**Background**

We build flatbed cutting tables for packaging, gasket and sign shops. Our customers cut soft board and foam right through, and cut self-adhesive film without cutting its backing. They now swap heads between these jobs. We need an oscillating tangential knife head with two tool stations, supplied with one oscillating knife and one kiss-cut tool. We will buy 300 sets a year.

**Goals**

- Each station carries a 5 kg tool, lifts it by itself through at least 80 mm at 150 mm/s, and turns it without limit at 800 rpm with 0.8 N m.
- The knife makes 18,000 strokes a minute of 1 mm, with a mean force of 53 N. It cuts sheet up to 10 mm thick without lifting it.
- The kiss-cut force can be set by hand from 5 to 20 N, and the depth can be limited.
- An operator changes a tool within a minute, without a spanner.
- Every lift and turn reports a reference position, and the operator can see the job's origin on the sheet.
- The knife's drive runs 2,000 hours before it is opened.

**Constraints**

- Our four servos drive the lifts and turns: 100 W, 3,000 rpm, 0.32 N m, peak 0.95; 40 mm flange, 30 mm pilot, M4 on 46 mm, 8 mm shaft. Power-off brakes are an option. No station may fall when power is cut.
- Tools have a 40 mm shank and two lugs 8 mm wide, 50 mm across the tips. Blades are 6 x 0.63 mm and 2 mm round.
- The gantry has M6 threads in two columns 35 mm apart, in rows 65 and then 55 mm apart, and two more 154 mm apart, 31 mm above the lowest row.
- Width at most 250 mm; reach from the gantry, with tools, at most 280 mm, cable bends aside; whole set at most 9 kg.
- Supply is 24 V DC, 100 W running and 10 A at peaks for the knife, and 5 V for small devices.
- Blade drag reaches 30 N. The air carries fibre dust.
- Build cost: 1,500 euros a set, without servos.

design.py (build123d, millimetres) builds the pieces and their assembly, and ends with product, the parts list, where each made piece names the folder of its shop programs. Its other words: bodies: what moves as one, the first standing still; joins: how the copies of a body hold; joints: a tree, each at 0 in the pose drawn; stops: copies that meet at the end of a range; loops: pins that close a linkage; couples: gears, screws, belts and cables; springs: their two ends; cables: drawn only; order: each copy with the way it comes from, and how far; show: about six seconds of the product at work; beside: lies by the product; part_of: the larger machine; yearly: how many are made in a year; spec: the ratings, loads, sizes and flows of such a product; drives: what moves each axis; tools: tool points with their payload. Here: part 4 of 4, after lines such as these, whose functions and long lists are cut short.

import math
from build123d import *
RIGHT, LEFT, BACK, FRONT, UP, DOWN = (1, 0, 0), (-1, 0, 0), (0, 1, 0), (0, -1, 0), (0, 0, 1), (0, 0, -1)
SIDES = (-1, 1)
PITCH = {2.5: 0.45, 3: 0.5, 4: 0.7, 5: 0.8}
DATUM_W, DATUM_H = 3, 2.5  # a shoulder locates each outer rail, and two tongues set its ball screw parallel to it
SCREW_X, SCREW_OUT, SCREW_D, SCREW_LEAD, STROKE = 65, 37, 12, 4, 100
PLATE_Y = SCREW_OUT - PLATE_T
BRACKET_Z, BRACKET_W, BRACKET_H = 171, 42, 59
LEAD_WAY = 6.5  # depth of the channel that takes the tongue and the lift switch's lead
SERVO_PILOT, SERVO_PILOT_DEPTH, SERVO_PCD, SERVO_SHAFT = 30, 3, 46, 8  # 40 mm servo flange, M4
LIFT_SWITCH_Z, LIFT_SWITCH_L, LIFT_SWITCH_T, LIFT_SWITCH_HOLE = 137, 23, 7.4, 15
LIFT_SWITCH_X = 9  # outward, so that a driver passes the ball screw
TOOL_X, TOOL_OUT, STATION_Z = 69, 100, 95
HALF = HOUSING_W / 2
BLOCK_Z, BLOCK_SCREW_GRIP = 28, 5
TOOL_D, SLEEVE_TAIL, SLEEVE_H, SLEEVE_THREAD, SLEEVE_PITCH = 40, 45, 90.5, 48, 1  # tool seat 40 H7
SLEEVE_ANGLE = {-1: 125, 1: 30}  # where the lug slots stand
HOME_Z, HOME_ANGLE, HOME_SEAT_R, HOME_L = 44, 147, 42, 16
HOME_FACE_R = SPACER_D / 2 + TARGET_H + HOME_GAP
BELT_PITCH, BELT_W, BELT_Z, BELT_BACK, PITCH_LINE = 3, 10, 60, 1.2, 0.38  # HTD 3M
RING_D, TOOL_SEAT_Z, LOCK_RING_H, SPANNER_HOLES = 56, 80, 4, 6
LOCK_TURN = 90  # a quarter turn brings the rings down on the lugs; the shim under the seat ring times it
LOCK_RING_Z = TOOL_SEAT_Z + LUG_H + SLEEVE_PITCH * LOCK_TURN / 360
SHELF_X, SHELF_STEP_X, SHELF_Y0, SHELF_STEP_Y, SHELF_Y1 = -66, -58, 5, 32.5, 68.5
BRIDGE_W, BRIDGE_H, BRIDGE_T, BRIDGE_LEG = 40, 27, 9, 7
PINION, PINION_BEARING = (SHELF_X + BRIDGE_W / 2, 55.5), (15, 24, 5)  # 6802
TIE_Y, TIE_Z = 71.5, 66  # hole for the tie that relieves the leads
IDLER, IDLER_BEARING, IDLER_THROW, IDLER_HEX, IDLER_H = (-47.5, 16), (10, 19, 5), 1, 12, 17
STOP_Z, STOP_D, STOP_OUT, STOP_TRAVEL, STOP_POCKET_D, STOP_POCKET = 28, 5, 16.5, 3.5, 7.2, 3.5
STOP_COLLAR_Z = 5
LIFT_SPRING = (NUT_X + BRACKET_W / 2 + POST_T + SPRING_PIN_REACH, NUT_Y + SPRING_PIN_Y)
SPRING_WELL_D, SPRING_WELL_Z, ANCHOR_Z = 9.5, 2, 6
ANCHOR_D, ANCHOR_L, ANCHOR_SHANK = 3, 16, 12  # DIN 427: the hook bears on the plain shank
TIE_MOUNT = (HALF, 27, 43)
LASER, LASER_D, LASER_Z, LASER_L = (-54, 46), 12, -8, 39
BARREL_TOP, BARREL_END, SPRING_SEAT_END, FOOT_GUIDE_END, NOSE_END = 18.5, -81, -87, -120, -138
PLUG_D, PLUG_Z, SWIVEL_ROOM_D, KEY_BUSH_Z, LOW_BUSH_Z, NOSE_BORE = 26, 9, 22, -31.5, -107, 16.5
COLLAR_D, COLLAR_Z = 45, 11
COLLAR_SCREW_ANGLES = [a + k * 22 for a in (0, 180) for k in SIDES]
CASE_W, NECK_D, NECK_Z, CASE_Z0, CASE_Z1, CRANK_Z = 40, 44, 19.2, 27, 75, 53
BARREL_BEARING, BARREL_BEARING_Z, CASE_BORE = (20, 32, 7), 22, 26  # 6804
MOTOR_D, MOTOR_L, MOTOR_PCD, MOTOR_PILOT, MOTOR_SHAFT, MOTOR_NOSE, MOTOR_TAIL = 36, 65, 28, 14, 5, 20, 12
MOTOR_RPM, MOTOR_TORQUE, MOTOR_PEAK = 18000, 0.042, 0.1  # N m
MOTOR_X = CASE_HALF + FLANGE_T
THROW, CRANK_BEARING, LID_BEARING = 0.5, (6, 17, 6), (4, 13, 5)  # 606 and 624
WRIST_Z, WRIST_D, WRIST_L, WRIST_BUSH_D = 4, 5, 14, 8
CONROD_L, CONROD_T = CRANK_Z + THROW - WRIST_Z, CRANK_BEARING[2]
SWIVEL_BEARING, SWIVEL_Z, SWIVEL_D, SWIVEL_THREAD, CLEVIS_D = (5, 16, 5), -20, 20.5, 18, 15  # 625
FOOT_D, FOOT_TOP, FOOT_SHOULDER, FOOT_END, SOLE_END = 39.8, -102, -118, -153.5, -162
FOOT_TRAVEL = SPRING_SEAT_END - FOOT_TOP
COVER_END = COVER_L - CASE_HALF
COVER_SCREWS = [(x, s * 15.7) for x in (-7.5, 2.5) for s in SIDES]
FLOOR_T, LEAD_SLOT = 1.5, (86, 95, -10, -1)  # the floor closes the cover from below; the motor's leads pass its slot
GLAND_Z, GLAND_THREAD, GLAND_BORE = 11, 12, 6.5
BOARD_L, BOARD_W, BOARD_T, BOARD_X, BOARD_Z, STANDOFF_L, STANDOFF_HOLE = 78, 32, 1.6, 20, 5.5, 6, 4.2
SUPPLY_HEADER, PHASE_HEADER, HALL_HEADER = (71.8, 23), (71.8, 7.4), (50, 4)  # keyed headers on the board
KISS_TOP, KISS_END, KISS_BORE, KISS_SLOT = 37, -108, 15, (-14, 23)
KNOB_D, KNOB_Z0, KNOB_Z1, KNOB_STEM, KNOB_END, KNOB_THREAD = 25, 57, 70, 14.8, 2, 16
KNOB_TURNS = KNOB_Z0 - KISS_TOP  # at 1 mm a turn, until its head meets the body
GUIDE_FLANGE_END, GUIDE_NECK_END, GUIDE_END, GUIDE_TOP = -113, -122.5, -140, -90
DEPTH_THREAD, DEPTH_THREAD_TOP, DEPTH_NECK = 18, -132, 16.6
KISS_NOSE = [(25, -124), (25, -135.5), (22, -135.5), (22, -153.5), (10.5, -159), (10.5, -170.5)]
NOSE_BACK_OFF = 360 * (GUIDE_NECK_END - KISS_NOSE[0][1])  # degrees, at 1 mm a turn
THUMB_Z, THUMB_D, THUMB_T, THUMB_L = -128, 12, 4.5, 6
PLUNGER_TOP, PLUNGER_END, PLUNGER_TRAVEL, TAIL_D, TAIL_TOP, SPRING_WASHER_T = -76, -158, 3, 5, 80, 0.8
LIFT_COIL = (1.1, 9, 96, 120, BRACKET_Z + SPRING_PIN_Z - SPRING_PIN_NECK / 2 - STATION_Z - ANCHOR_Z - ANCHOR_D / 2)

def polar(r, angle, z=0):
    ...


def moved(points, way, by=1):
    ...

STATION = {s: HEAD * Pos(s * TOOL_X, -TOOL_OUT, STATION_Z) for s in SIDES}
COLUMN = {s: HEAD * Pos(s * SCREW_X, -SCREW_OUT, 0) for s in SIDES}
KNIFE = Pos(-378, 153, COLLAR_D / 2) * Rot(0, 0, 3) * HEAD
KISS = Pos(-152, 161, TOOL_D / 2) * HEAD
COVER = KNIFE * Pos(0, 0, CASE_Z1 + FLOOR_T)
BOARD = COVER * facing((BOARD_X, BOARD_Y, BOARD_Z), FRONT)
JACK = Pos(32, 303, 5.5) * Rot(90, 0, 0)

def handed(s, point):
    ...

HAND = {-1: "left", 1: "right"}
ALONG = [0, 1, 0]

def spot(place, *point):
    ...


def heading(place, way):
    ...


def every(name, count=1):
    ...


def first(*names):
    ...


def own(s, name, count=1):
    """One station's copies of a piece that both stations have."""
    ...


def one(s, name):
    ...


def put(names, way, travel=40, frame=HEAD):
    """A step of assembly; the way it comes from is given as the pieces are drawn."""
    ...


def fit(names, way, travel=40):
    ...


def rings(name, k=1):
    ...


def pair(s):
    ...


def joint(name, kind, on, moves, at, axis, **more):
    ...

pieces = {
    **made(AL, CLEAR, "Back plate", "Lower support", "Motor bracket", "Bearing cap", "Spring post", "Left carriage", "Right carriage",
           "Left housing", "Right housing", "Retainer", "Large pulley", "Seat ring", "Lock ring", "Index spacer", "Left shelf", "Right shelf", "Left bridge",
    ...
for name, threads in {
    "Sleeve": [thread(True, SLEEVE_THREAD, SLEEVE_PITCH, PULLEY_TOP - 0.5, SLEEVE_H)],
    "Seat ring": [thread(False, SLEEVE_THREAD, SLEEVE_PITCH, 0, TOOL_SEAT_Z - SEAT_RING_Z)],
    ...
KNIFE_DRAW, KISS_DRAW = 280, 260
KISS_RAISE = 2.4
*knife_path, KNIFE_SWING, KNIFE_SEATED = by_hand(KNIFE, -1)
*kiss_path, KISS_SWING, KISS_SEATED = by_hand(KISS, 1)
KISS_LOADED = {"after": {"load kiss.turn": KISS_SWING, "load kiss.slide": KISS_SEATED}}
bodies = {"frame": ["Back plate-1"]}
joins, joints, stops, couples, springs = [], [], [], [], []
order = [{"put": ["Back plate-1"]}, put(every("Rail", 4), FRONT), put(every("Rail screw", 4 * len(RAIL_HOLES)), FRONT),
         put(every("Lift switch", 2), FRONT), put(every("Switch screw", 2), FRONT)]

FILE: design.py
for s in SIDES:
    side, inward, outward = HAND[s], (-s, 0, 0), (s, 0, 0)
    lift, turn, k = f"{side} lift", f"{side} turn", 1 + (s > 0)
    lock_ring, jam_ring = own(s, "Lock ring", 2)
    lock_travel = 360 * (LOCK_RING_Z - TOOL_SEAT_Z) / SLEEVE_PITCH
    bodies |= {
        f"{side} carriage": [one(s, n) for n in ("housing", "carriage", "shelf", "bridge", "Ball nut", "Lift target", "Housing dowel", "Retainer", "Belt",
                                                 "Sleeve shim", "Idler shim", "Idler eccentric", "Idler screw", "Stop boss", "Stop spring", "Torque rod",
                                                 "Spring anchor", "Home switch", "Switch nut", "Tie mount", "Tie mount screw", "Pinion bearing outer")]
        + [c for n, count in (("Guide block", 2), ("Block screw", 8), ("Nut screw", 4), ("Back screw", 2), ("Side screw", 2), ("Retainer screw", 4),
                              ("Sleeve bearing outer", 2), ("Shelf screw", 2), ("Bridge screw", 2), ("Idler bearing inner", 2), ("Boss screw", 2))
           for c in own(s, n, count)] + (first("Laser clamp", "Laser") + every("Laser screw", 2)) * (s < 0),
        f"{side} screw": [one(s, n) for n in ("Ball screw", "Foot bearing inner", "Screw spacer", "Lock nut", "Coupling")] + own(s, "Thrust bearing inner", 2),
        f"{side} holder": [one(s, n) for n in ("Sleeve", "Index spacer", "Home target", "Large pulley", "Pulley set screw", "Timing shim", "Seat ring")]
        + own(s, "Sleeve bearing inner", 2),
        f"{side} lock ring": [lock_ring],
        f"{side} jam ring": [jam_ring],
        f"{side} pinion": own(s, "Small pulley") + own(s, "Pinion bearing inner"),
        f"{side} idler": own(s, "Idler bearing outer", 2),
        f"{side} stop pin": own(s, "Stop pin"),
    }
    joints += [
        joint(lift, "slide", "frame", f"{side} carriage", spot(COLUMN[s], 0, 0, STATION_Z + BLOCK_Z), ALONG, range=[-STROKE, 0]),
        joint(f"{side} screw", "hinge", "frame", f"{side} screw", spot(COLUMN[s], 0, 0, BRACKET_Z), ALONG),
        joint(turn, "hinge", f"{side} carriage", f"{side} holder", spot(STATION[s], 0, 0, STOP_Z), ALONG, **(KISS_LOADED if s > 0 else {})),
        joint(f"{side} pinion", "hinge", f"{side} carriage", f"{side} pinion", spot(STATION[s], *handed(s, PINION), BELT_Z + 2 * BELT_W), ALONG),
        joint(f"{side} idler", "hinge", f"{side} carriage", f"{side} idler", spot(STATION[s], *handed(s, IDLER), BELT_Z), ALONG),
        # the rings' working turn; they can also be screwed right off
        joint(f"{side} lock", "screw", f"{side} holder", f"{side} lock ring", spot(STATION[s], 0, 0, LOCK_RING_Z), ALONG,
              pitch=SLEEVE_PITCH, range=[-lock_travel, 0], holds_by=[jam_ring, lock_ring]),
        joint(f"{side} jam", "screw", f"{side} holder", f"{side} jam ring", spot(STATION[s], 0, 0, LOCK_RING_Z + LOCK_RING_H), ALONG,
              pitch=SLEEVE_PITCH, range=[-lock_travel, 0], after={f"{side} lock": -lock_travel}, holds_by=[lock_ring, jam_ring]),
        joint(f"{side} stop pin", "slide", f"{side} carriage", f"{side} stop pin", spot(STATION[s], -s * HALF, 0, STOP_Z), list(outward),
              range=[0, STOP_TRAVEL], after={turn: 90 - SLEEVE_ANGLE[s]}),
    ]
    stops += [{"joint": lift, "at": 0, "between": [one(s, "Ball nut"), one(s, "Bearing cap")]},
              {"joint": lift, "at": -STROKE, "between": [one(s, "carriage"), one(s, "Lower support")]},
              {"joint": f"{side} lock", "at": -lock_travel, "between": [lock_ring, one(s, "Seat ring")]},
              {"joint": f"{side} stop pin", "at": 0, "between": [one(s, "Stop pin"), one(s, "Stop boss")]},
              {"joint": f"{side} stop pin", "at": STOP_TRAVEL, "between": [one(s, "Stop pin"), one(s, "Sleeve")]}]
    couples += [{"follows": f"{side} screw", "drive": lift, "ratio": -360 / SCREW_LEAD, "between": [one(s, "Ball screw"), one(s, "Ball nut")], "unit": True},
                {"follows": f"{side} pinion", "drive": turn, "between": [one(s, "Small pulley"), one(s, "Large pulley")], "belt": one(s, "Belt")},
                {"follows": f"{side} idler", "drive": turn, "between": [own(s, "Idler bearing outer", 2)[0], one(s, "Large pulley")],
                 "belt": one(s, "Belt"), "crossed": True}]
    anchor = (*handed(s, LIFT_SPRING), ANCHOR_Z + ANCHOR_D / 2)
    springs += [{"copy": one(s, "Lift spring"), "from": [f"{side} carriage", spot(STATION[s], *anchor)],
                 "to": ["frame", spot(STATION[s] * Pos(anchor), 0, 0, LIFT_COIL[-1])]},
                {"copy": one(s, "Stop spring"), "from": [f"{side} carriage", spot(STATION[s], s * (STOP_POCKET - HALF), 0, STOP_Z)],
                 "to": [f"{side} stop pin", spot(STATION[s], -s * (HALF + STOP_COLLAR_Z), 0, STOP_Z)]}]
    joins += [[one(s, "Foot bearing outer"), one(s, "Lower support"), "press"], [one(s, "Torque rod"), one(s, "housing"), "press"],
              [one(s, "Coupling"), one(s, "Ball screw"), "clamp"], [one(s, "Housing dowel"), one(s, "carriage"), "press"],
              [one(s, "Pinion bearing outer"), one(s, "bridge"), "press"], [one(s, "Pinion bearing inner"), one(s, "Small pulley"), "press"],
              [one(s, "Foot bearing inner"), one(s, "Ball screw"), "press"]]  # a push fit that lets the journal float endwise
    joins += [[ring, one(s, "Idler eccentric"), "press"] for ring in own(s, "Idler bearing inner", 2)]
    joins += [[one(s, a), one(s, b), "glue"] for a, b in (  # medium thread locker, which a tool undoes
        ("Lock nut", "Ball screw"), ("Spring pin", "Spring post"), ("Spring anchor", "housing"), ("Seat ring", "Sleeve"),
        ("Home target", "Index spacer"), ("Home switch", "housing"), ("Pulley set screw", "Large pulley"))]
    order += [
        {"group": f"{side} spindle", "steps": [
            {"put": own(s, "Sleeve")}, put(rings("Sleeve", pair(s)[0]), UP, 90), put(one(s, "Index spacer"), UP, 90),
            put(one(s, "Home target"), polar(1, SLEEVE_ANGLE[s] + 90)), put(rings("Sleeve", pair(s)[1]), UP, 50)]},
        {"group": f"{side} slide", "steps": [
            {"put": [one(s, "carriage")]}, put(own(s, "Guide block", 2), BACK), put(own(s, "Block screw", 8), FRONT), put(one(s, "Lift target"), BACK),
            put([one(s, "Ball screw"), one(s, "Ball nut")], UP, 160), put(own(s, "Nut screw", 4), UP, 70)]},
        {"group": f"{side} tensioner", "steps": [
            {"put": own(s, "Idler eccentric")}, *[put(rings("Idler", n), DOWN) for n in pair(s)[::-1]]]},
        {"group": f"{side} pinion seat", "steps": [{"put": [one(s, "bridge")]}, put(rings("Pinion", k), UP), put(one(s, "Small pulley"), DOWN)]},
        {"group": f"{side} station", "steps": [
            {"put": [one(s, "housing")]}, put(f"@{side} spindle", DOWN, 100), put(one(s, "Sleeve shim"), DOWN), put(one(s, "Retainer"), DOWN),
            put(own(s, "Retainer screw", 4), DOWN), put(one(s, "Large pulley"), UP), put(one(s, "Pulley set screw"), polar(1, SLEEVE_ANGLE[s] + 90)),
            *[put(ring, UP) for ring in own(s, "Timing shim") + own(s, "Seat ring") + own(s, "Lock ring", 2)],
            put(one(s, "Stop spring"), inward), put(one(s, "Stop pin"), inward), put(one(s, "Stop boss"), inward), put(own(s, "Boss screw", 2), inward),
            *[put(one(s, n), handed(s, polar(1, HOME_ANGLE))) for n in ("Home switch", "Switch nut")],
            put(f"@{side} slide", BACK, 60), put(one(s, "Housing dowel"), DOWN), put(own(s, "Back screw", 2), BACK), put(own(s, "Side screw", 2), inward),
            put(one(s, "shelf"), inward), put(own(s, "Shelf screw", 2), inward), put(f"@{side} pinion seat", UP),
            {"put": own(s, "Belt"), "in_place": "wound"}, put(own(s, "Bridge screw", 2), DOWN, 70),  # endless, slipped over both pulleys
            put(one(s, "Idler shim"), UP), put(f"@{side} tensioner", UP), put(one(s, "Idler screw"), UP), put(one(s, "Torque rod"), UP),
            put(one(s, "Tie mount"), outward), put(one(s, "Tie mount screw"), outward),
            *[put("Laser clamp-1", inward), put("Laser-1", DOWN, 50), put(every("Laser screw", 2), inward)] * (s < 0)]},
        put(f"@{side} station", DOWN, 210),
        {"group": f"{side} support", "steps": [{"put": own(s, "Lower support")}, put(rings("Foot", k), UP)]},
        put(f"@{side} support", DOWN), put(own(s, "Support screw", 2), FRONT),
        {"group": f"{side} bracket", "steps": [
            {"put": own(s, "Motor bracket")}, put(one(s, "Thrust shim"), DOWN), *[put(rings("Thrust", n), DOWN) for n in pair(s)[::-1]],
            put(one(s, "Bearing cap"), DOWN), put(own(s, "Cap screw", 4), DOWN), put(one(s, "Spring post"), outward), put(own(s, "Post screw", 2), outward)]},
        put(f"@{side} bracket", UP, 80), put(own(s, "Bracket screw", 4), BACK),
        put(one(s, "Screw spacer"), UP, 60), put(one(s, "Lock nut"), UP, 60), put(one(s, "Coupling"), UP, 60),
        put(one(s, "Lift spring"), UP, 150), put(one(s, "Spring anchor"), outward), put(one(s, "Spring pin"), outward),
    ]

bodies |= {
    "knife": first("Crankcase", "Case shim", "Journal shim", "Neck ring", "End cap", "Motor flange", "Motor stator", "Lid", "Lid bearing outer",
                   "Wave washer", "Grease plug", "Ear", "Cover floor", "Tab spacer", "Board carrier", "Tab screw", "Driver board", "Cover", "Gland", "Gland nut")
    + [c for n, count in (("Barrel bearing outer", 2), ("Neck screw", 4), ("Motor screw", 4), ("Lid screw", 4), ("Ear screw", 2), ("Carrier screw", 2),
                          ("Standoff", 4), ("Board screw", 4), ("Cover screw", 4)) for c in every(n, count)],
    "barrel": first("Barrel", "Journal", "Journal nut", "Collar", "Key bush", "Guide bush", "Felt ring", "Bush screw", "Foot spring")
    + every("Barrel bearing inner", 2) + every("Collar screw", 4) + every("Knife lug", 2) + every("Knife lug screw", 2),
    "crank": first("Eccentric", "Eccentric set screw", "Motor rotor", "Crank bearing inner", "Crank spacer", "Lid bearing inner", "Crank nut"),
    "connecting rod": first("Connecting rod", "Crank bearing outer", "Wrist bush"),
    "crosshead": first("Swivel cup", "Clevis", "Wrist pin") + every("Swivel bearing outer", 2),
    "blade shaft": first("Sliding shaft", "Key pin", "Swivel washer", "Swivel shim", "Shaft washer", "Shaft screw", "Blade clamp", "Clamp set screw",
                         "Blade", "Blade set screw") + every("Swivel bearing inner", 2),
    "foot": first("Foot cup", "Foot guide pin", "Sole", "Sole screw"),
    "kiss-cut tool": first("Kiss body", "Kiss guide", "Guide screw", "Oil screw", "Bush pin", "Pressure spring") + ["Key bush-2", "Guide bush-2"]
    + every("Kiss lug", 2) + every("Kiss lug screw", 2),
    "plunger": first("Plunger", "Plunger clip", "Seat washer", "Plunger tail", "Kiss blade", "Kiss blade screw") + ["Key pin-2"],
    "knob": first("Pressure knob", "Friction ring"),
    "nose": first("Depth nose"),
    "thumbscrew": first("Thumbscrew"),
}
BARREL_AXIS, CRANK_AXIS = heading(KNIFE, UP), heading(KNIFE, RIGHT)
joints += [
    joint("load knife", "turn-slide", "left holder", "barrel", knife_path[0], ALONG, about=knife_path[1], loose=True,
          range={"slide": [0, KNIFE_DRAW], "turn": [0, KNIFE_SWING]}, after={"load knife.slide": KNIFE_DRAW}),
    joint("load kiss", "turn-slide", "right holder", "kiss-cut tool", kiss_path[0], ALONG, about=kiss_path[1], loose=True,
          range={"slide": [0, KISS_DRAW], "turn": [0, KISS_SWING]}, after={"load kiss.turn": KISS_RAISE, "load kiss.slide": KISS_DRAW}),
    joint("swivel", "hinge", "barrel", "knife", spot(KNIFE, 0, 0, BARREL_BEARING_Z), BARREL_AXIS),
    joint("crank", "hinge", "knife", "crank", spot(KNIFE, 0, 0, CRANK_Z), CRANK_AXIS),
    joint("big end", "hinge", "crank", "connecting rod", spot(KNIFE, 0, 0, CRANK_Z + THROW), CRANK_AXIS),
    joint("stroke", "slide", "barrel", "blade shaft", spot(KNIFE, 0, 0, KEY_BUSH_Z), BARREL_AXIS, range=[-2 * THROW, 0]),
    joint("crosshead", "hinge", "blade shaft", "crosshead", spot(KNIFE, 0, 0, SWIVEL_Z), BARREL_AXIS),
    joint("foot", "slide", "barrel", "foot", spot(KNIFE, 0, 0, FOOT_SHOULDER), BARREL_AXIS, range=[0, FOOT_TRAVEL]),
    joint("plunger", "slide", "kiss-cut tool", "plunger", spot(KISS, 0, 0, GUIDE_TOP), ALONG, range=[0, PLUNGER_TRAVEL]),
    joint("pressure", "screw", "kiss-cut tool", "knob", spot(KISS, 0, 0, KISS_TOP), ALONG, pitch=1, range=[-360 * KNOB_TURNS, 0],
          holds_by=["Friction ring-1", "Kiss body-1"]),  # its working turns; it also screws right out for a change of spring
    joint("depth", "screw", "kiss-cut tool", "nose", spot(KISS, 0, 0, GUIDE_END), ALONG, pitch=1, range=[360 * (GUIDE_END - KISS_NOSE[0][1]), NOSE_BACK_OFF],
          comes_out=True, after={"thumbscrew": 540}, holds_by=["Thumbscrew-1", "Kiss guide-1"]),
    joint("thumbscrew", "screw", "nose", "thumbscrew", spot(KISS, DEPTH_NECK / 2, 0, THUMB_Z), list(RIGHT), pitch=PITCH[4], range=[0, 6 * 360],
          comes_out=True),
]
stops += [{"joint": "foot", "at": 0, "between": ["Foot guide pin-1", "Barrel-1"]},
          {"joint": "foot", "at": FOOT_TRAVEL, "between": ["Foot cup-1", "Barrel-1"]},
          {"joint": "plunger", "at": 0, "between": ["Key pin-2", "Key bush-2"]},
          {"joint": "plunger", "at": PLUNGER_TRAVEL, "between": ["Plunger clip-1", "Guide bush-2"]},
          {"joint": "pressure", "at": -360 * KNOB_TURNS, "between": ["Pressure knob-1", "Kiss body-1"]},
          {"joint": "depth", "at": NOSE_BACK_OFF, "between": ["Depth nose-1", "Kiss guide-1"]},
          {"joint": "thumbscrew", "at": 0, "between": ["Thumbscrew-1", "Kiss guide-1"]}]
springs += [{"copy": "Foot spring-1", "from": ["foot", spot(KNIFE, 0, 0, FOOT_SHOULDER)], "to": ["barrel", spot(KNIFE, 0, 0, BARREL_END)]},
            {"copy": "Pressure spring-1", "from": ["plunger", spot(KISS, 0, 0, PLUNGER_TOP + SPRING_WASHER_T)], "to": ["knob", spot(KISS, 0, 0, KNOB_END)]}]
joins += [["Laser-1", "Laser clamp-1", "clamp"]] + [[a, b, "press"] for a, b in (
    ("Key bush-1", "Barrel-1"), ("Guide bush-1", "Barrel-1"), ("Key bush-2", "Kiss guide-1"), ("Guide bush-2", "Kiss guide-1"),
    ("Key pin-1", "Sliding shaft-1"), ("Key pin-2", "Plunger-1"), ("Wrist pin-1", "Clevis-1"), ("Wrist bush-1", "Connecting rod-1"),
    ("Crank bearing outer-1", "Connecting rod-1"), ("Bush pin-1", "Kiss guide-1"), ("Felt ring-1", "Barrel-1"), ("End cap-1", "Crankcase-1"),
    *[(c, "Board carrier-1") for c in every("Standoff", 4)])]  # the standoffs are clinched
joins += [[f"{a}-1", f"{b}-1", "glue"] for a, b in (  # medium thread locker, as on all the knife's fixing screws
    ("Journal nut", "Journal"), ("Clevis", "Swivel cup"), ("Shaft screw", "Sliding shaft"), ("Eccentric set screw", "Eccentric"),
    ("Crank nut", "Eccentric"), ("Guide screw", "Kiss guide"), ("Clamp set screw", "Blade clamp"),
    ("Foot guide pin", "Foot cup"), ("Sole screw", "Foot cup"), ("Plunger tail", "Plunger"))]
order += [
    {"group": "shaft", "steps": [
        {"put": ["Swivel cup-1"]}, fit(rings("Swivel", 1), UP), fit("Swivel shim-1", UP), fit(rings("Swivel", 2), UP), fit("Swivel washer-1", DOWN),
        fit("Sliding shaft-1", DOWN), fit("Key pin-1", BACK), fit("Shaft washer-1", UP), fit("Shaft screw-1", UP), fit("Clevis-1", UP)]},
    {"group": "rod", "steps": [{"put": ["Connecting rod-1"]}, fit(rings("Crank"), LEFT), fit("Wrist bush-1", LEFT)]},
    {"group": "bushed barrel", "steps": [
        {"put": ["Barrel-1"]}, fit("Bush screw-1", FRONT), fit("Key bush-1", UP, 80), fit("Felt ring-1", DOWN, 60), fit("Guide bush-1", DOWN, 60)]},
    {"group": "motor", "steps": [
        {"put": first("Motor stator", "Motor rotor")}, fit("Motor flange-1", LEFT), fit("Eccentric-1", LEFT), fit("Eccentric set screw-1", DOWN)]},
    {"group": "lid", "steps": [{"put": ["Lid-1"]}, fit("Wave washer-1", RIGHT), fit("Grease plug-1", LEFT)]},
    {"group": "driver", "steps": [
        {"put": ["Board carrier-1"]}, fit(every("Standoff", 4), BACK), fit("Driver board-1", FRONT), fit(every("Board screw", 4), FRONT)]},
    {"group": "hood", "steps": [{"put": ["Cover-1"]}, fit("Gland nut-1", DOWN), fit("Gland-1", RIGHT)]},
    {"group": "presser foot", "steps": [{"put": ["Foot cup-1"]}, fit("Sole-1", DOWN), fit("Sole screw-1", LEFT)]},
    {"group": "collared barrel", "steps": [{"put": ["@bushed barrel"]}, fit("Knife lug-1", RIGHT), fit("Knife lug-2", LEFT), fit("Collar-1", UP)]},
    {"group": "oscillating knife", "steps": [
        {"put": ["Crankcase-1"]}, fit("Case shim-1", DOWN), fit(rings("Barrel", 2), DOWN), fit("Journal shim-1", DOWN), fit(rings("Barrel", 1), DOWN),
        fit("Neck ring-1", DOWN), fit(every("Neck screw", 4), DOWN), fit("Journal-1", DOWN), fit("Journal nut-1", UP, 50),
        fit("@rod", UP, 90), fit("@shaft", DOWN), fit("Wrist pin-1", RIGHT),
        fit("@collared barrel", DOWN, 170), fit("Knife lug screw-1", RIGHT), fit("Knife lug screw-2", LEFT),
        *[fit(screw, polar(1, angle)) for screw, angle in zip(every("Collar screw", 4), COLLAR_SCREW_ANGLES)],
        fit("@motor", RIGHT, 50), fit(every("Motor screw", 4), LEFT, 70), fit("Crank spacer-1", LEFT), fit(rings("Lid"), LEFT), fit("Crank nut-1", LEFT),
        fit("@lid", LEFT), fit(every("Lid screw", 4), LEFT), fit("End cap-1", UP),
        fit("Ear-1", FRONT), fit(every("Ear screw", 2), FRONT), fit("Cover floor-1", UP), fit("Tab spacer-1", UP),
        fit("@driver", UP), fit(every("Carrier screw", 2), UP, 50), fit("@hood", UP, 50),
        *[{"put": [screw], "path": [heading(KNIFE, (0, 0, 12)), heading(KNIFE, (0, 2 * y, 0))]} for screw, (_, y) in zip(every("Cover screw", 4), COVER_SCREWS)],
        fit("Tab screw-1", DOWN, 60), fit("Blade clamp-1", DOWN), fit("Clamp set screw-1", BACK), fit("Blade-1", DOWN), fit("Blade set screw-1", BACK),
        fit("Foot spring-1", DOWN, 90), fit("@presser foot", DOWN, 70), fit("Foot guide pin-1", LEFT)]},
    fit("@oscillating knife", FRONT),
    {"group": "guided plunger", "steps": [
        {"put": ["Kiss guide-1"]}, put("Bush pin-1", FRONT), put("Key bush-2", UP), put("Guide bush-2", DOWN), put("Plunger-1", UP, 90),
        put("Key pin-2", BACK), put("Oil screw-1", LEFT), put("Plunger clip-1", LEFT), put("Seat washer-1", UP), put("Plunger tail-1", UP)]},
    {"group": "ringed knob", "steps": [{"put": ["Pressure knob-1"]}, put("Friction ring-1", DOWN)]},
    {"group": "cartridge", "steps": [
        {"put": ["Kiss body-1"]}, put("Kiss lug-1", RIGHT), put("Kiss lug screw-1", RIGHT), put("Kiss lug-2", LEFT), put("Kiss lug screw-2", LEFT),
        put("@guided plunger", DOWN, 200), put("Guide screw-1", BACK), put("Pressure spring-1", UP, 170), put("@ringed knob", UP, 90),
        put("Kiss blade-1", DOWN), put("Kiss blade screw-1", BACK), put("Depth nose-1", DOWN, 60), put("Thumbscrew-1", RIGHT)]},
    put("@cartridge", FRONT),
    put(first("Plug shell", "Plug insert"), FRONT), put("Socket-1", FRONT), put("Laser jack-1", FRONT),
]


def along(body, points, place=Location()):
    return [(body, Vector(spot(place, *p))) for p in points]


def on_floor(d, *points):
    return along("frame", [(x, y, d / 2) for x, y in points])


def coiled(d, centre, radius, start, sweep):
    steps = abs(sweep) // 45
    return along("frame", moved([polar(radius + 2.5 * math.cos(0.45 * k), start + sweep * k / steps, d / 2 + d * k / 8) for k in range(steps + 1)], centre))


def cable(d, finish, route):
    ways = [(route[min(k + 1, len(route) - 1)][1] - p).normalized() if k == 0 else (p - route[k - 1][1]).normalized() for k, (_, p) in enumerate(route)]
    ways = [(a + b).normalized() for a, b in zip(ways, ways[1:] + ways[-1:])]
    return {"d": d, "finish": finish, "through": [[body, list(p), list(way)] for (body, p), way in zip(route, ways)]}


def stripped(d, route, core_d, colours, tips):
    """A lead whose end is stripped to its cores, for the table's terminals."""
    body, end = route[-1]
    fork = end + (end - route[-2][1]).normalized() * 8
    return [cable(d, "black rubber", route)] + [cable(core_d, f"{colour} plastic", [(body, end), (body, fork), tip]) for colour, tip in zip(colours, tips)]


def twist_tie(x, y, angle, r=6):
    place = Pos(x, y, r + 0.8) * Rot(0, 0, angle) * Rot(90, 0, 0)
    return cable(1.6, "red plastic", along("frame", [polar(r, 60 * k, 0.3 * k - 2) for k in range(13)] + [(r + 5, 1, 3)], place))


def on_carriage(s, points):
    return along(f"{HAND[s]} carriage", [handed(s, p) for p in points], STATION[s])


def up_behind_shelf(s, x, tied_x):
    y = PINION[1] + BRIDGE_W / 2 + 1.8
    return on_carriage(s, [(x, 64, 41), ((x + tied_x) / 2, 74, 47), (tied_x, y, TIE_Z - 5), (tied_x, y, TIE_Z + 5), (x, 79, 88)])


def lead_tie(s):
    """Binds the carriage's leads to the bridge's leg."""
    x0, x1, y = SHELF_X - 1, SHELF_X + BRIDGE_LEG + 1, PINION[1] + BRIDGE_W / 2 + 4.2
    loop = [(x0 + 1, TIE_Y), (x1 - 1, TIE_Y), (x1, TIE_Y + 2), (x1, y - 2), (x1 - 2, y), (x0 + 2, y), (x0, y - 2), (x0, TIE_Y + 1)]
    return cable(1.2, "black plastic", on_carriage(s, [(*p, TIE_Z) for p in loop]))


def home_lead(s):
    out = [polar(HOME_FACE_R + HOME_L + k, HOME_ANGLE, HOME_Z) for k in (0, 8)] + [(-52, 41, 43), (-54, 52, 41)]
    return on_carriage(s, out) + up_behind_shelf(s, -54, -60.5)


def lift_lead(s):
    y, top = PLATE_Y - (LEAD_WAY + DATUM_H) / 2, BRACKET_Z + BRACKET_H
    route = [(LIFT_SWITCH_X, y, LIFT_SWITCH_Z + LIFT_SWITCH_L), (LIFT_SWITCH_X - 2, y, BRACKET_Z), (0, y, top - 5), (0, y, top + 2)]
    return along("frame", [handed(s, p) for p in route], COLUMN[s])


def from_header(header, offset, *onward):
    x, y = header
    return along("knife", [(x, y + offset, BOARD_T + z) for z in (6, 11)], BOARD) + along("knife", onward, COVER)


# Supply, all from the cutting table, whose stop button cuts the knife rail and the servos:
#   24 V 10 A  knife rail: knife cable, yellow (plus) and white -> J1 pins 1 and 2, fuse, three-phase bridge -> J2 -> motor (4.2 A rated; the board limits it to 10 A)
#   24 V 5 mA  run signal: knife cable, red (plus) and black -> J1 pins 3 and 4 -> optocoupler
#   12 V, 5 V  made on the driver board for its gate driver, its controller and, through J3, the motor's Hall sensors
#   24 V 60 mA two lift and two home switches: a three-core lead each, brown plus, blue 0 V, black to the table's input
#   5 V 40 mA  laser: two-core lead with DC socket
# The four 100 W axis servos belong to the table: their seats, couplings and pulleys stand empty.
# The ball screws run back, so the two lift servos must be the kind with a power-off brake: it holds 0.32 N m, and a 5 kg tool asks 0.04.
LEAD_D, SWITCH_CORES, KNIFE_CORES = 3, ("brown", "blue", "black"), ("yellow", "white", "red", "black")
SHEATH_END, MOTOR_OUTLET = (COVER_END - 9, 0, GLAND_Z), (MOTOR_X + MOTOR_L - 4, 0, CRANK_Z + MOTOR_D / 2 - CASE_Z1 - FLOOR_T)
KNIFE_LEAD = [(186, 25), (187, -24), (183, -70), (174, -109), (160, -142), (140, -170), (114, -182), (92, -183), (70, -173), (50, -153),
              (39, -123), (39, -96), (44, -66), (51, -36)]
HANK = [(17, 273, 2), (22, 300, 2), (26, 322, 2), (36, 352, 2), (36, 370, 2), (27, 380, 3), (17, 372, 4), (15, 356, 4), (21, 322, 4), (27, 292, 5),
        (26, 274, 6), (17, 266, 6), (10, 276, 6), (14, 296, 6), (24, 322, 7), (31, 350, 7), (34, 372, 8), (26, 384, 9), (19, 372, 10),
        (21, 350, 11), (28, 322, 10), (32, 310, 6)]
cables = [
    *stripped(LEAD_D, lift_lead(-1) + along("frame", [(-76, 250, 7)]) + on_floor(LEAD_D, (-87, 270), (-89, 300))
              + coiled(LEAD_D, (-126, 335), 35, 0, 835) + on_floor(LEAD_D, (-167, 351), (-180, 334)),
              1, SWITCH_CORES, on_floor(1, (-176, 309), (-189, 311), (-200, 300))),
    *stripped(LEAD_D, lift_lead(1) + along("frame", [(71, 254, 7)]) + on_floor(LEAD_D, (98, 282), (128, 307))
              + coiled(LEAD_D, (166, 286), 36, 110, -780) + on_floor(LEAD_D, (211, 298), (218, 278)),
              1, SWITCH_CORES, on_floor(1, (214, 235), (211, 233), (208, 236))),
    *stripped(LEAD_D, home_lead(-1) + on_floor(LEAD_D, (-32, 216), (-66, 244), (-73, 280))
              + coiled(LEAD_D, (-46, 312), 31, 180, -830) + on_floor(LEAD_D, (-9, 333)),
              1, SWITCH_CORES, on_floor(1, (13, 314), (12, 310), (10, 307))),
    *stripped(LEAD_D, home_lead(1) + on_floor(LEAD_D, (37, 218), (62, 264), (91, 303))
              + coiled(LEAD_D, (83, 344), 32, -30, 820) + along("frame", [(80, 370, 9)]) + on_floor(LEAD_D, (65, 358)),
              1, SWITCH_CORES, on_floor(1, (62, 330), (59, 332), (57, 336))),
    cable(3.5, "black rubber", along("left carriage", [(-LASER[0], LASER[1] + dy, LASER_Z + LASER_L + dz) for dy, dz in ((0, 4), (1, 9), (8, 15))], STATION[-1])
          + up_behind_shelf(-1, -60, -64)[1:] + on_floor(3.5, (-8, 225), (8, 251)) + along("frame", HANK) + along("frame", [(0, 0, 0)], JACK)),
    *stripped(6, along("knife", [SHEATH_END, (COVER_END + 12, 0, GLAND_Z), (COVER_END + 25, 0, GLAND_Z), (166, 4, 3), (180, 12, -20)], COVER)
              + along("knife", [(x, COLLAR_D / 2 - 3, z) for x, z in KNIFE_LEAD], KNIFE),
              1.8, KNIFE_CORES, along("knife", [(62 + 2 * k, COLLAR_D / 2 - 1, 3 - k) for k in range(4)], KNIFE)),
    *[cable(1.8, f"{colour} plastic", from_header(SUPPLY_HEADER, 4 * k - 6, (98, -8, 21 + 3 * k), (104, -4, 13 + k), SHEATH_END))
      for k, colour in enumerate(KNIFE_CORES)],
    *[cable(1.6, f"{colour} plastic", from_header(PHASE_HEADER, 4 * k - 4, (94 - 2 * k, -8 - 2 * k, 3 + 2 * k), (91 - 2 * k, -5, -2 - FLOOR_T), MOTOR_OUTLET))
      for k, colour in enumerate(("brown", "red", "orange"))],
    cable(2.5, "blue plastic", from_header(HALL_HEADER, 0, (77, -11, 8), (87, -11, 5), (90, -5, 0), MOTOR_OUTLET)),
    # an open tie waits in the left mount for the knife's cable
    cable(1.2, "white plastic", on_carriage(-1, moved([(1.75, -7, -11.5), (1.75, 7, -11.5), (1, 18, -4), (1, 23, 15)], TIE_MOUNT) + [(39.5, 50, 86), (48, 45, 105)])),
    lead_tie(-1), lead_tie(1),
    twist_tie(-144, 366, 120), twist_tie(-49, 344, 95), twist_tie(25, 322, 0, 7), twist_tie(115, 340, -5), twist_tie(188, 316, 55),
]

MOTOR_TO_FRONT = -90 - SLEEVE_ANGLE[-1]
show, pose = [], {name: 0 for name in ("left lift", "left turn", "load knife.slide", "load knife.turn", "swivel", "crank")}
for seconds, move in (
    (0.1, {"load kiss.turn": KISS_RAISE}),
    (0.3, {"load knife.slide": KNIFE_DRAW, "load kiss.slide": KISS_DRAW}),
    (0.5, {"load knife.turn": KNIFE_SWING, "swivel": MOTOR_TO_FRONT, "load kiss.turn": KISS_SWING}),
    (0.5, {"load knife.slide": KNIFE_SEATED, "load kiss.slide": KISS_SEATED}),
    (0.2, {f"{side} {ring}": -LOCK_TURN for side in HAND.values() for ring in ("lock", "jam")}),
    (1, {"left lift": -STROKE, "crank": -1080}),
    (1.3, {"left turn": 180, "swivel": MOTOR_TO_FRONT - 180, "foot": 10, "crank": -2880}),
    (1, {"left lift": 0, "foot": 0, "right lift": -STROKE}),
    (1, {"right turn": 180, "plunger": 1}),
    (0.8, {"right lift": 0, "plunger": 0}),
):
    pose = pose | move
    show.append({"move": pose, "seconds": seconds})

product = {
    "name": "Two-station tangential knife head with oscillating and kiss-cut tools",
    "yearly": 300,
    "part_of": "flatbed cutting table",
    "pieces": pieces, "bodies": bodies, "joins": joins, "joints": joints, "stops": stops, "couples": couples, "springs": springs,
    "loops": [{"between": ["connecting rod", "crosshead"], "at": spot(KNIFE, CONROD_T / 4, 0, WRIST_Z), "axis": CRANK_AXIS}],
    "cables": cables, "order": order, "show": show,
    "drives": [{"joint": "crank", "by": first("Motor stator", "Motor rotor"), "rated": MOTOR_TORQUE, "peak": MOTOR_PEAK, "speed": 6 * MOTOR_RPM}],
    # Lifts and turns have no drives here: the table's servos move them, and the lift servos' brakes hold them without power.
    "tools": [{"on": one(s, "Sleeve"), "at": spot(STATION[s], 0, 0, 0), "payload_kg": 5} for s in SIDES],
    "beside": first("Plug shell", "Plug insert", "Socket"),
    "spec": {"grams": 7700,
             "volts": 24, "watts": 100,
             "work": [{"drive": "crank", "by": "motor", "out": "stroke", "travel": 2 * THROW, "newtons": 53, "rated": 1000 * MOTOR_TORQUE}],
             "mates": [[one(s, seat), f"PCD {SERVO_PCD}"] for s in SIDES for seat in ("Motor bracket", "bridge")]},
}
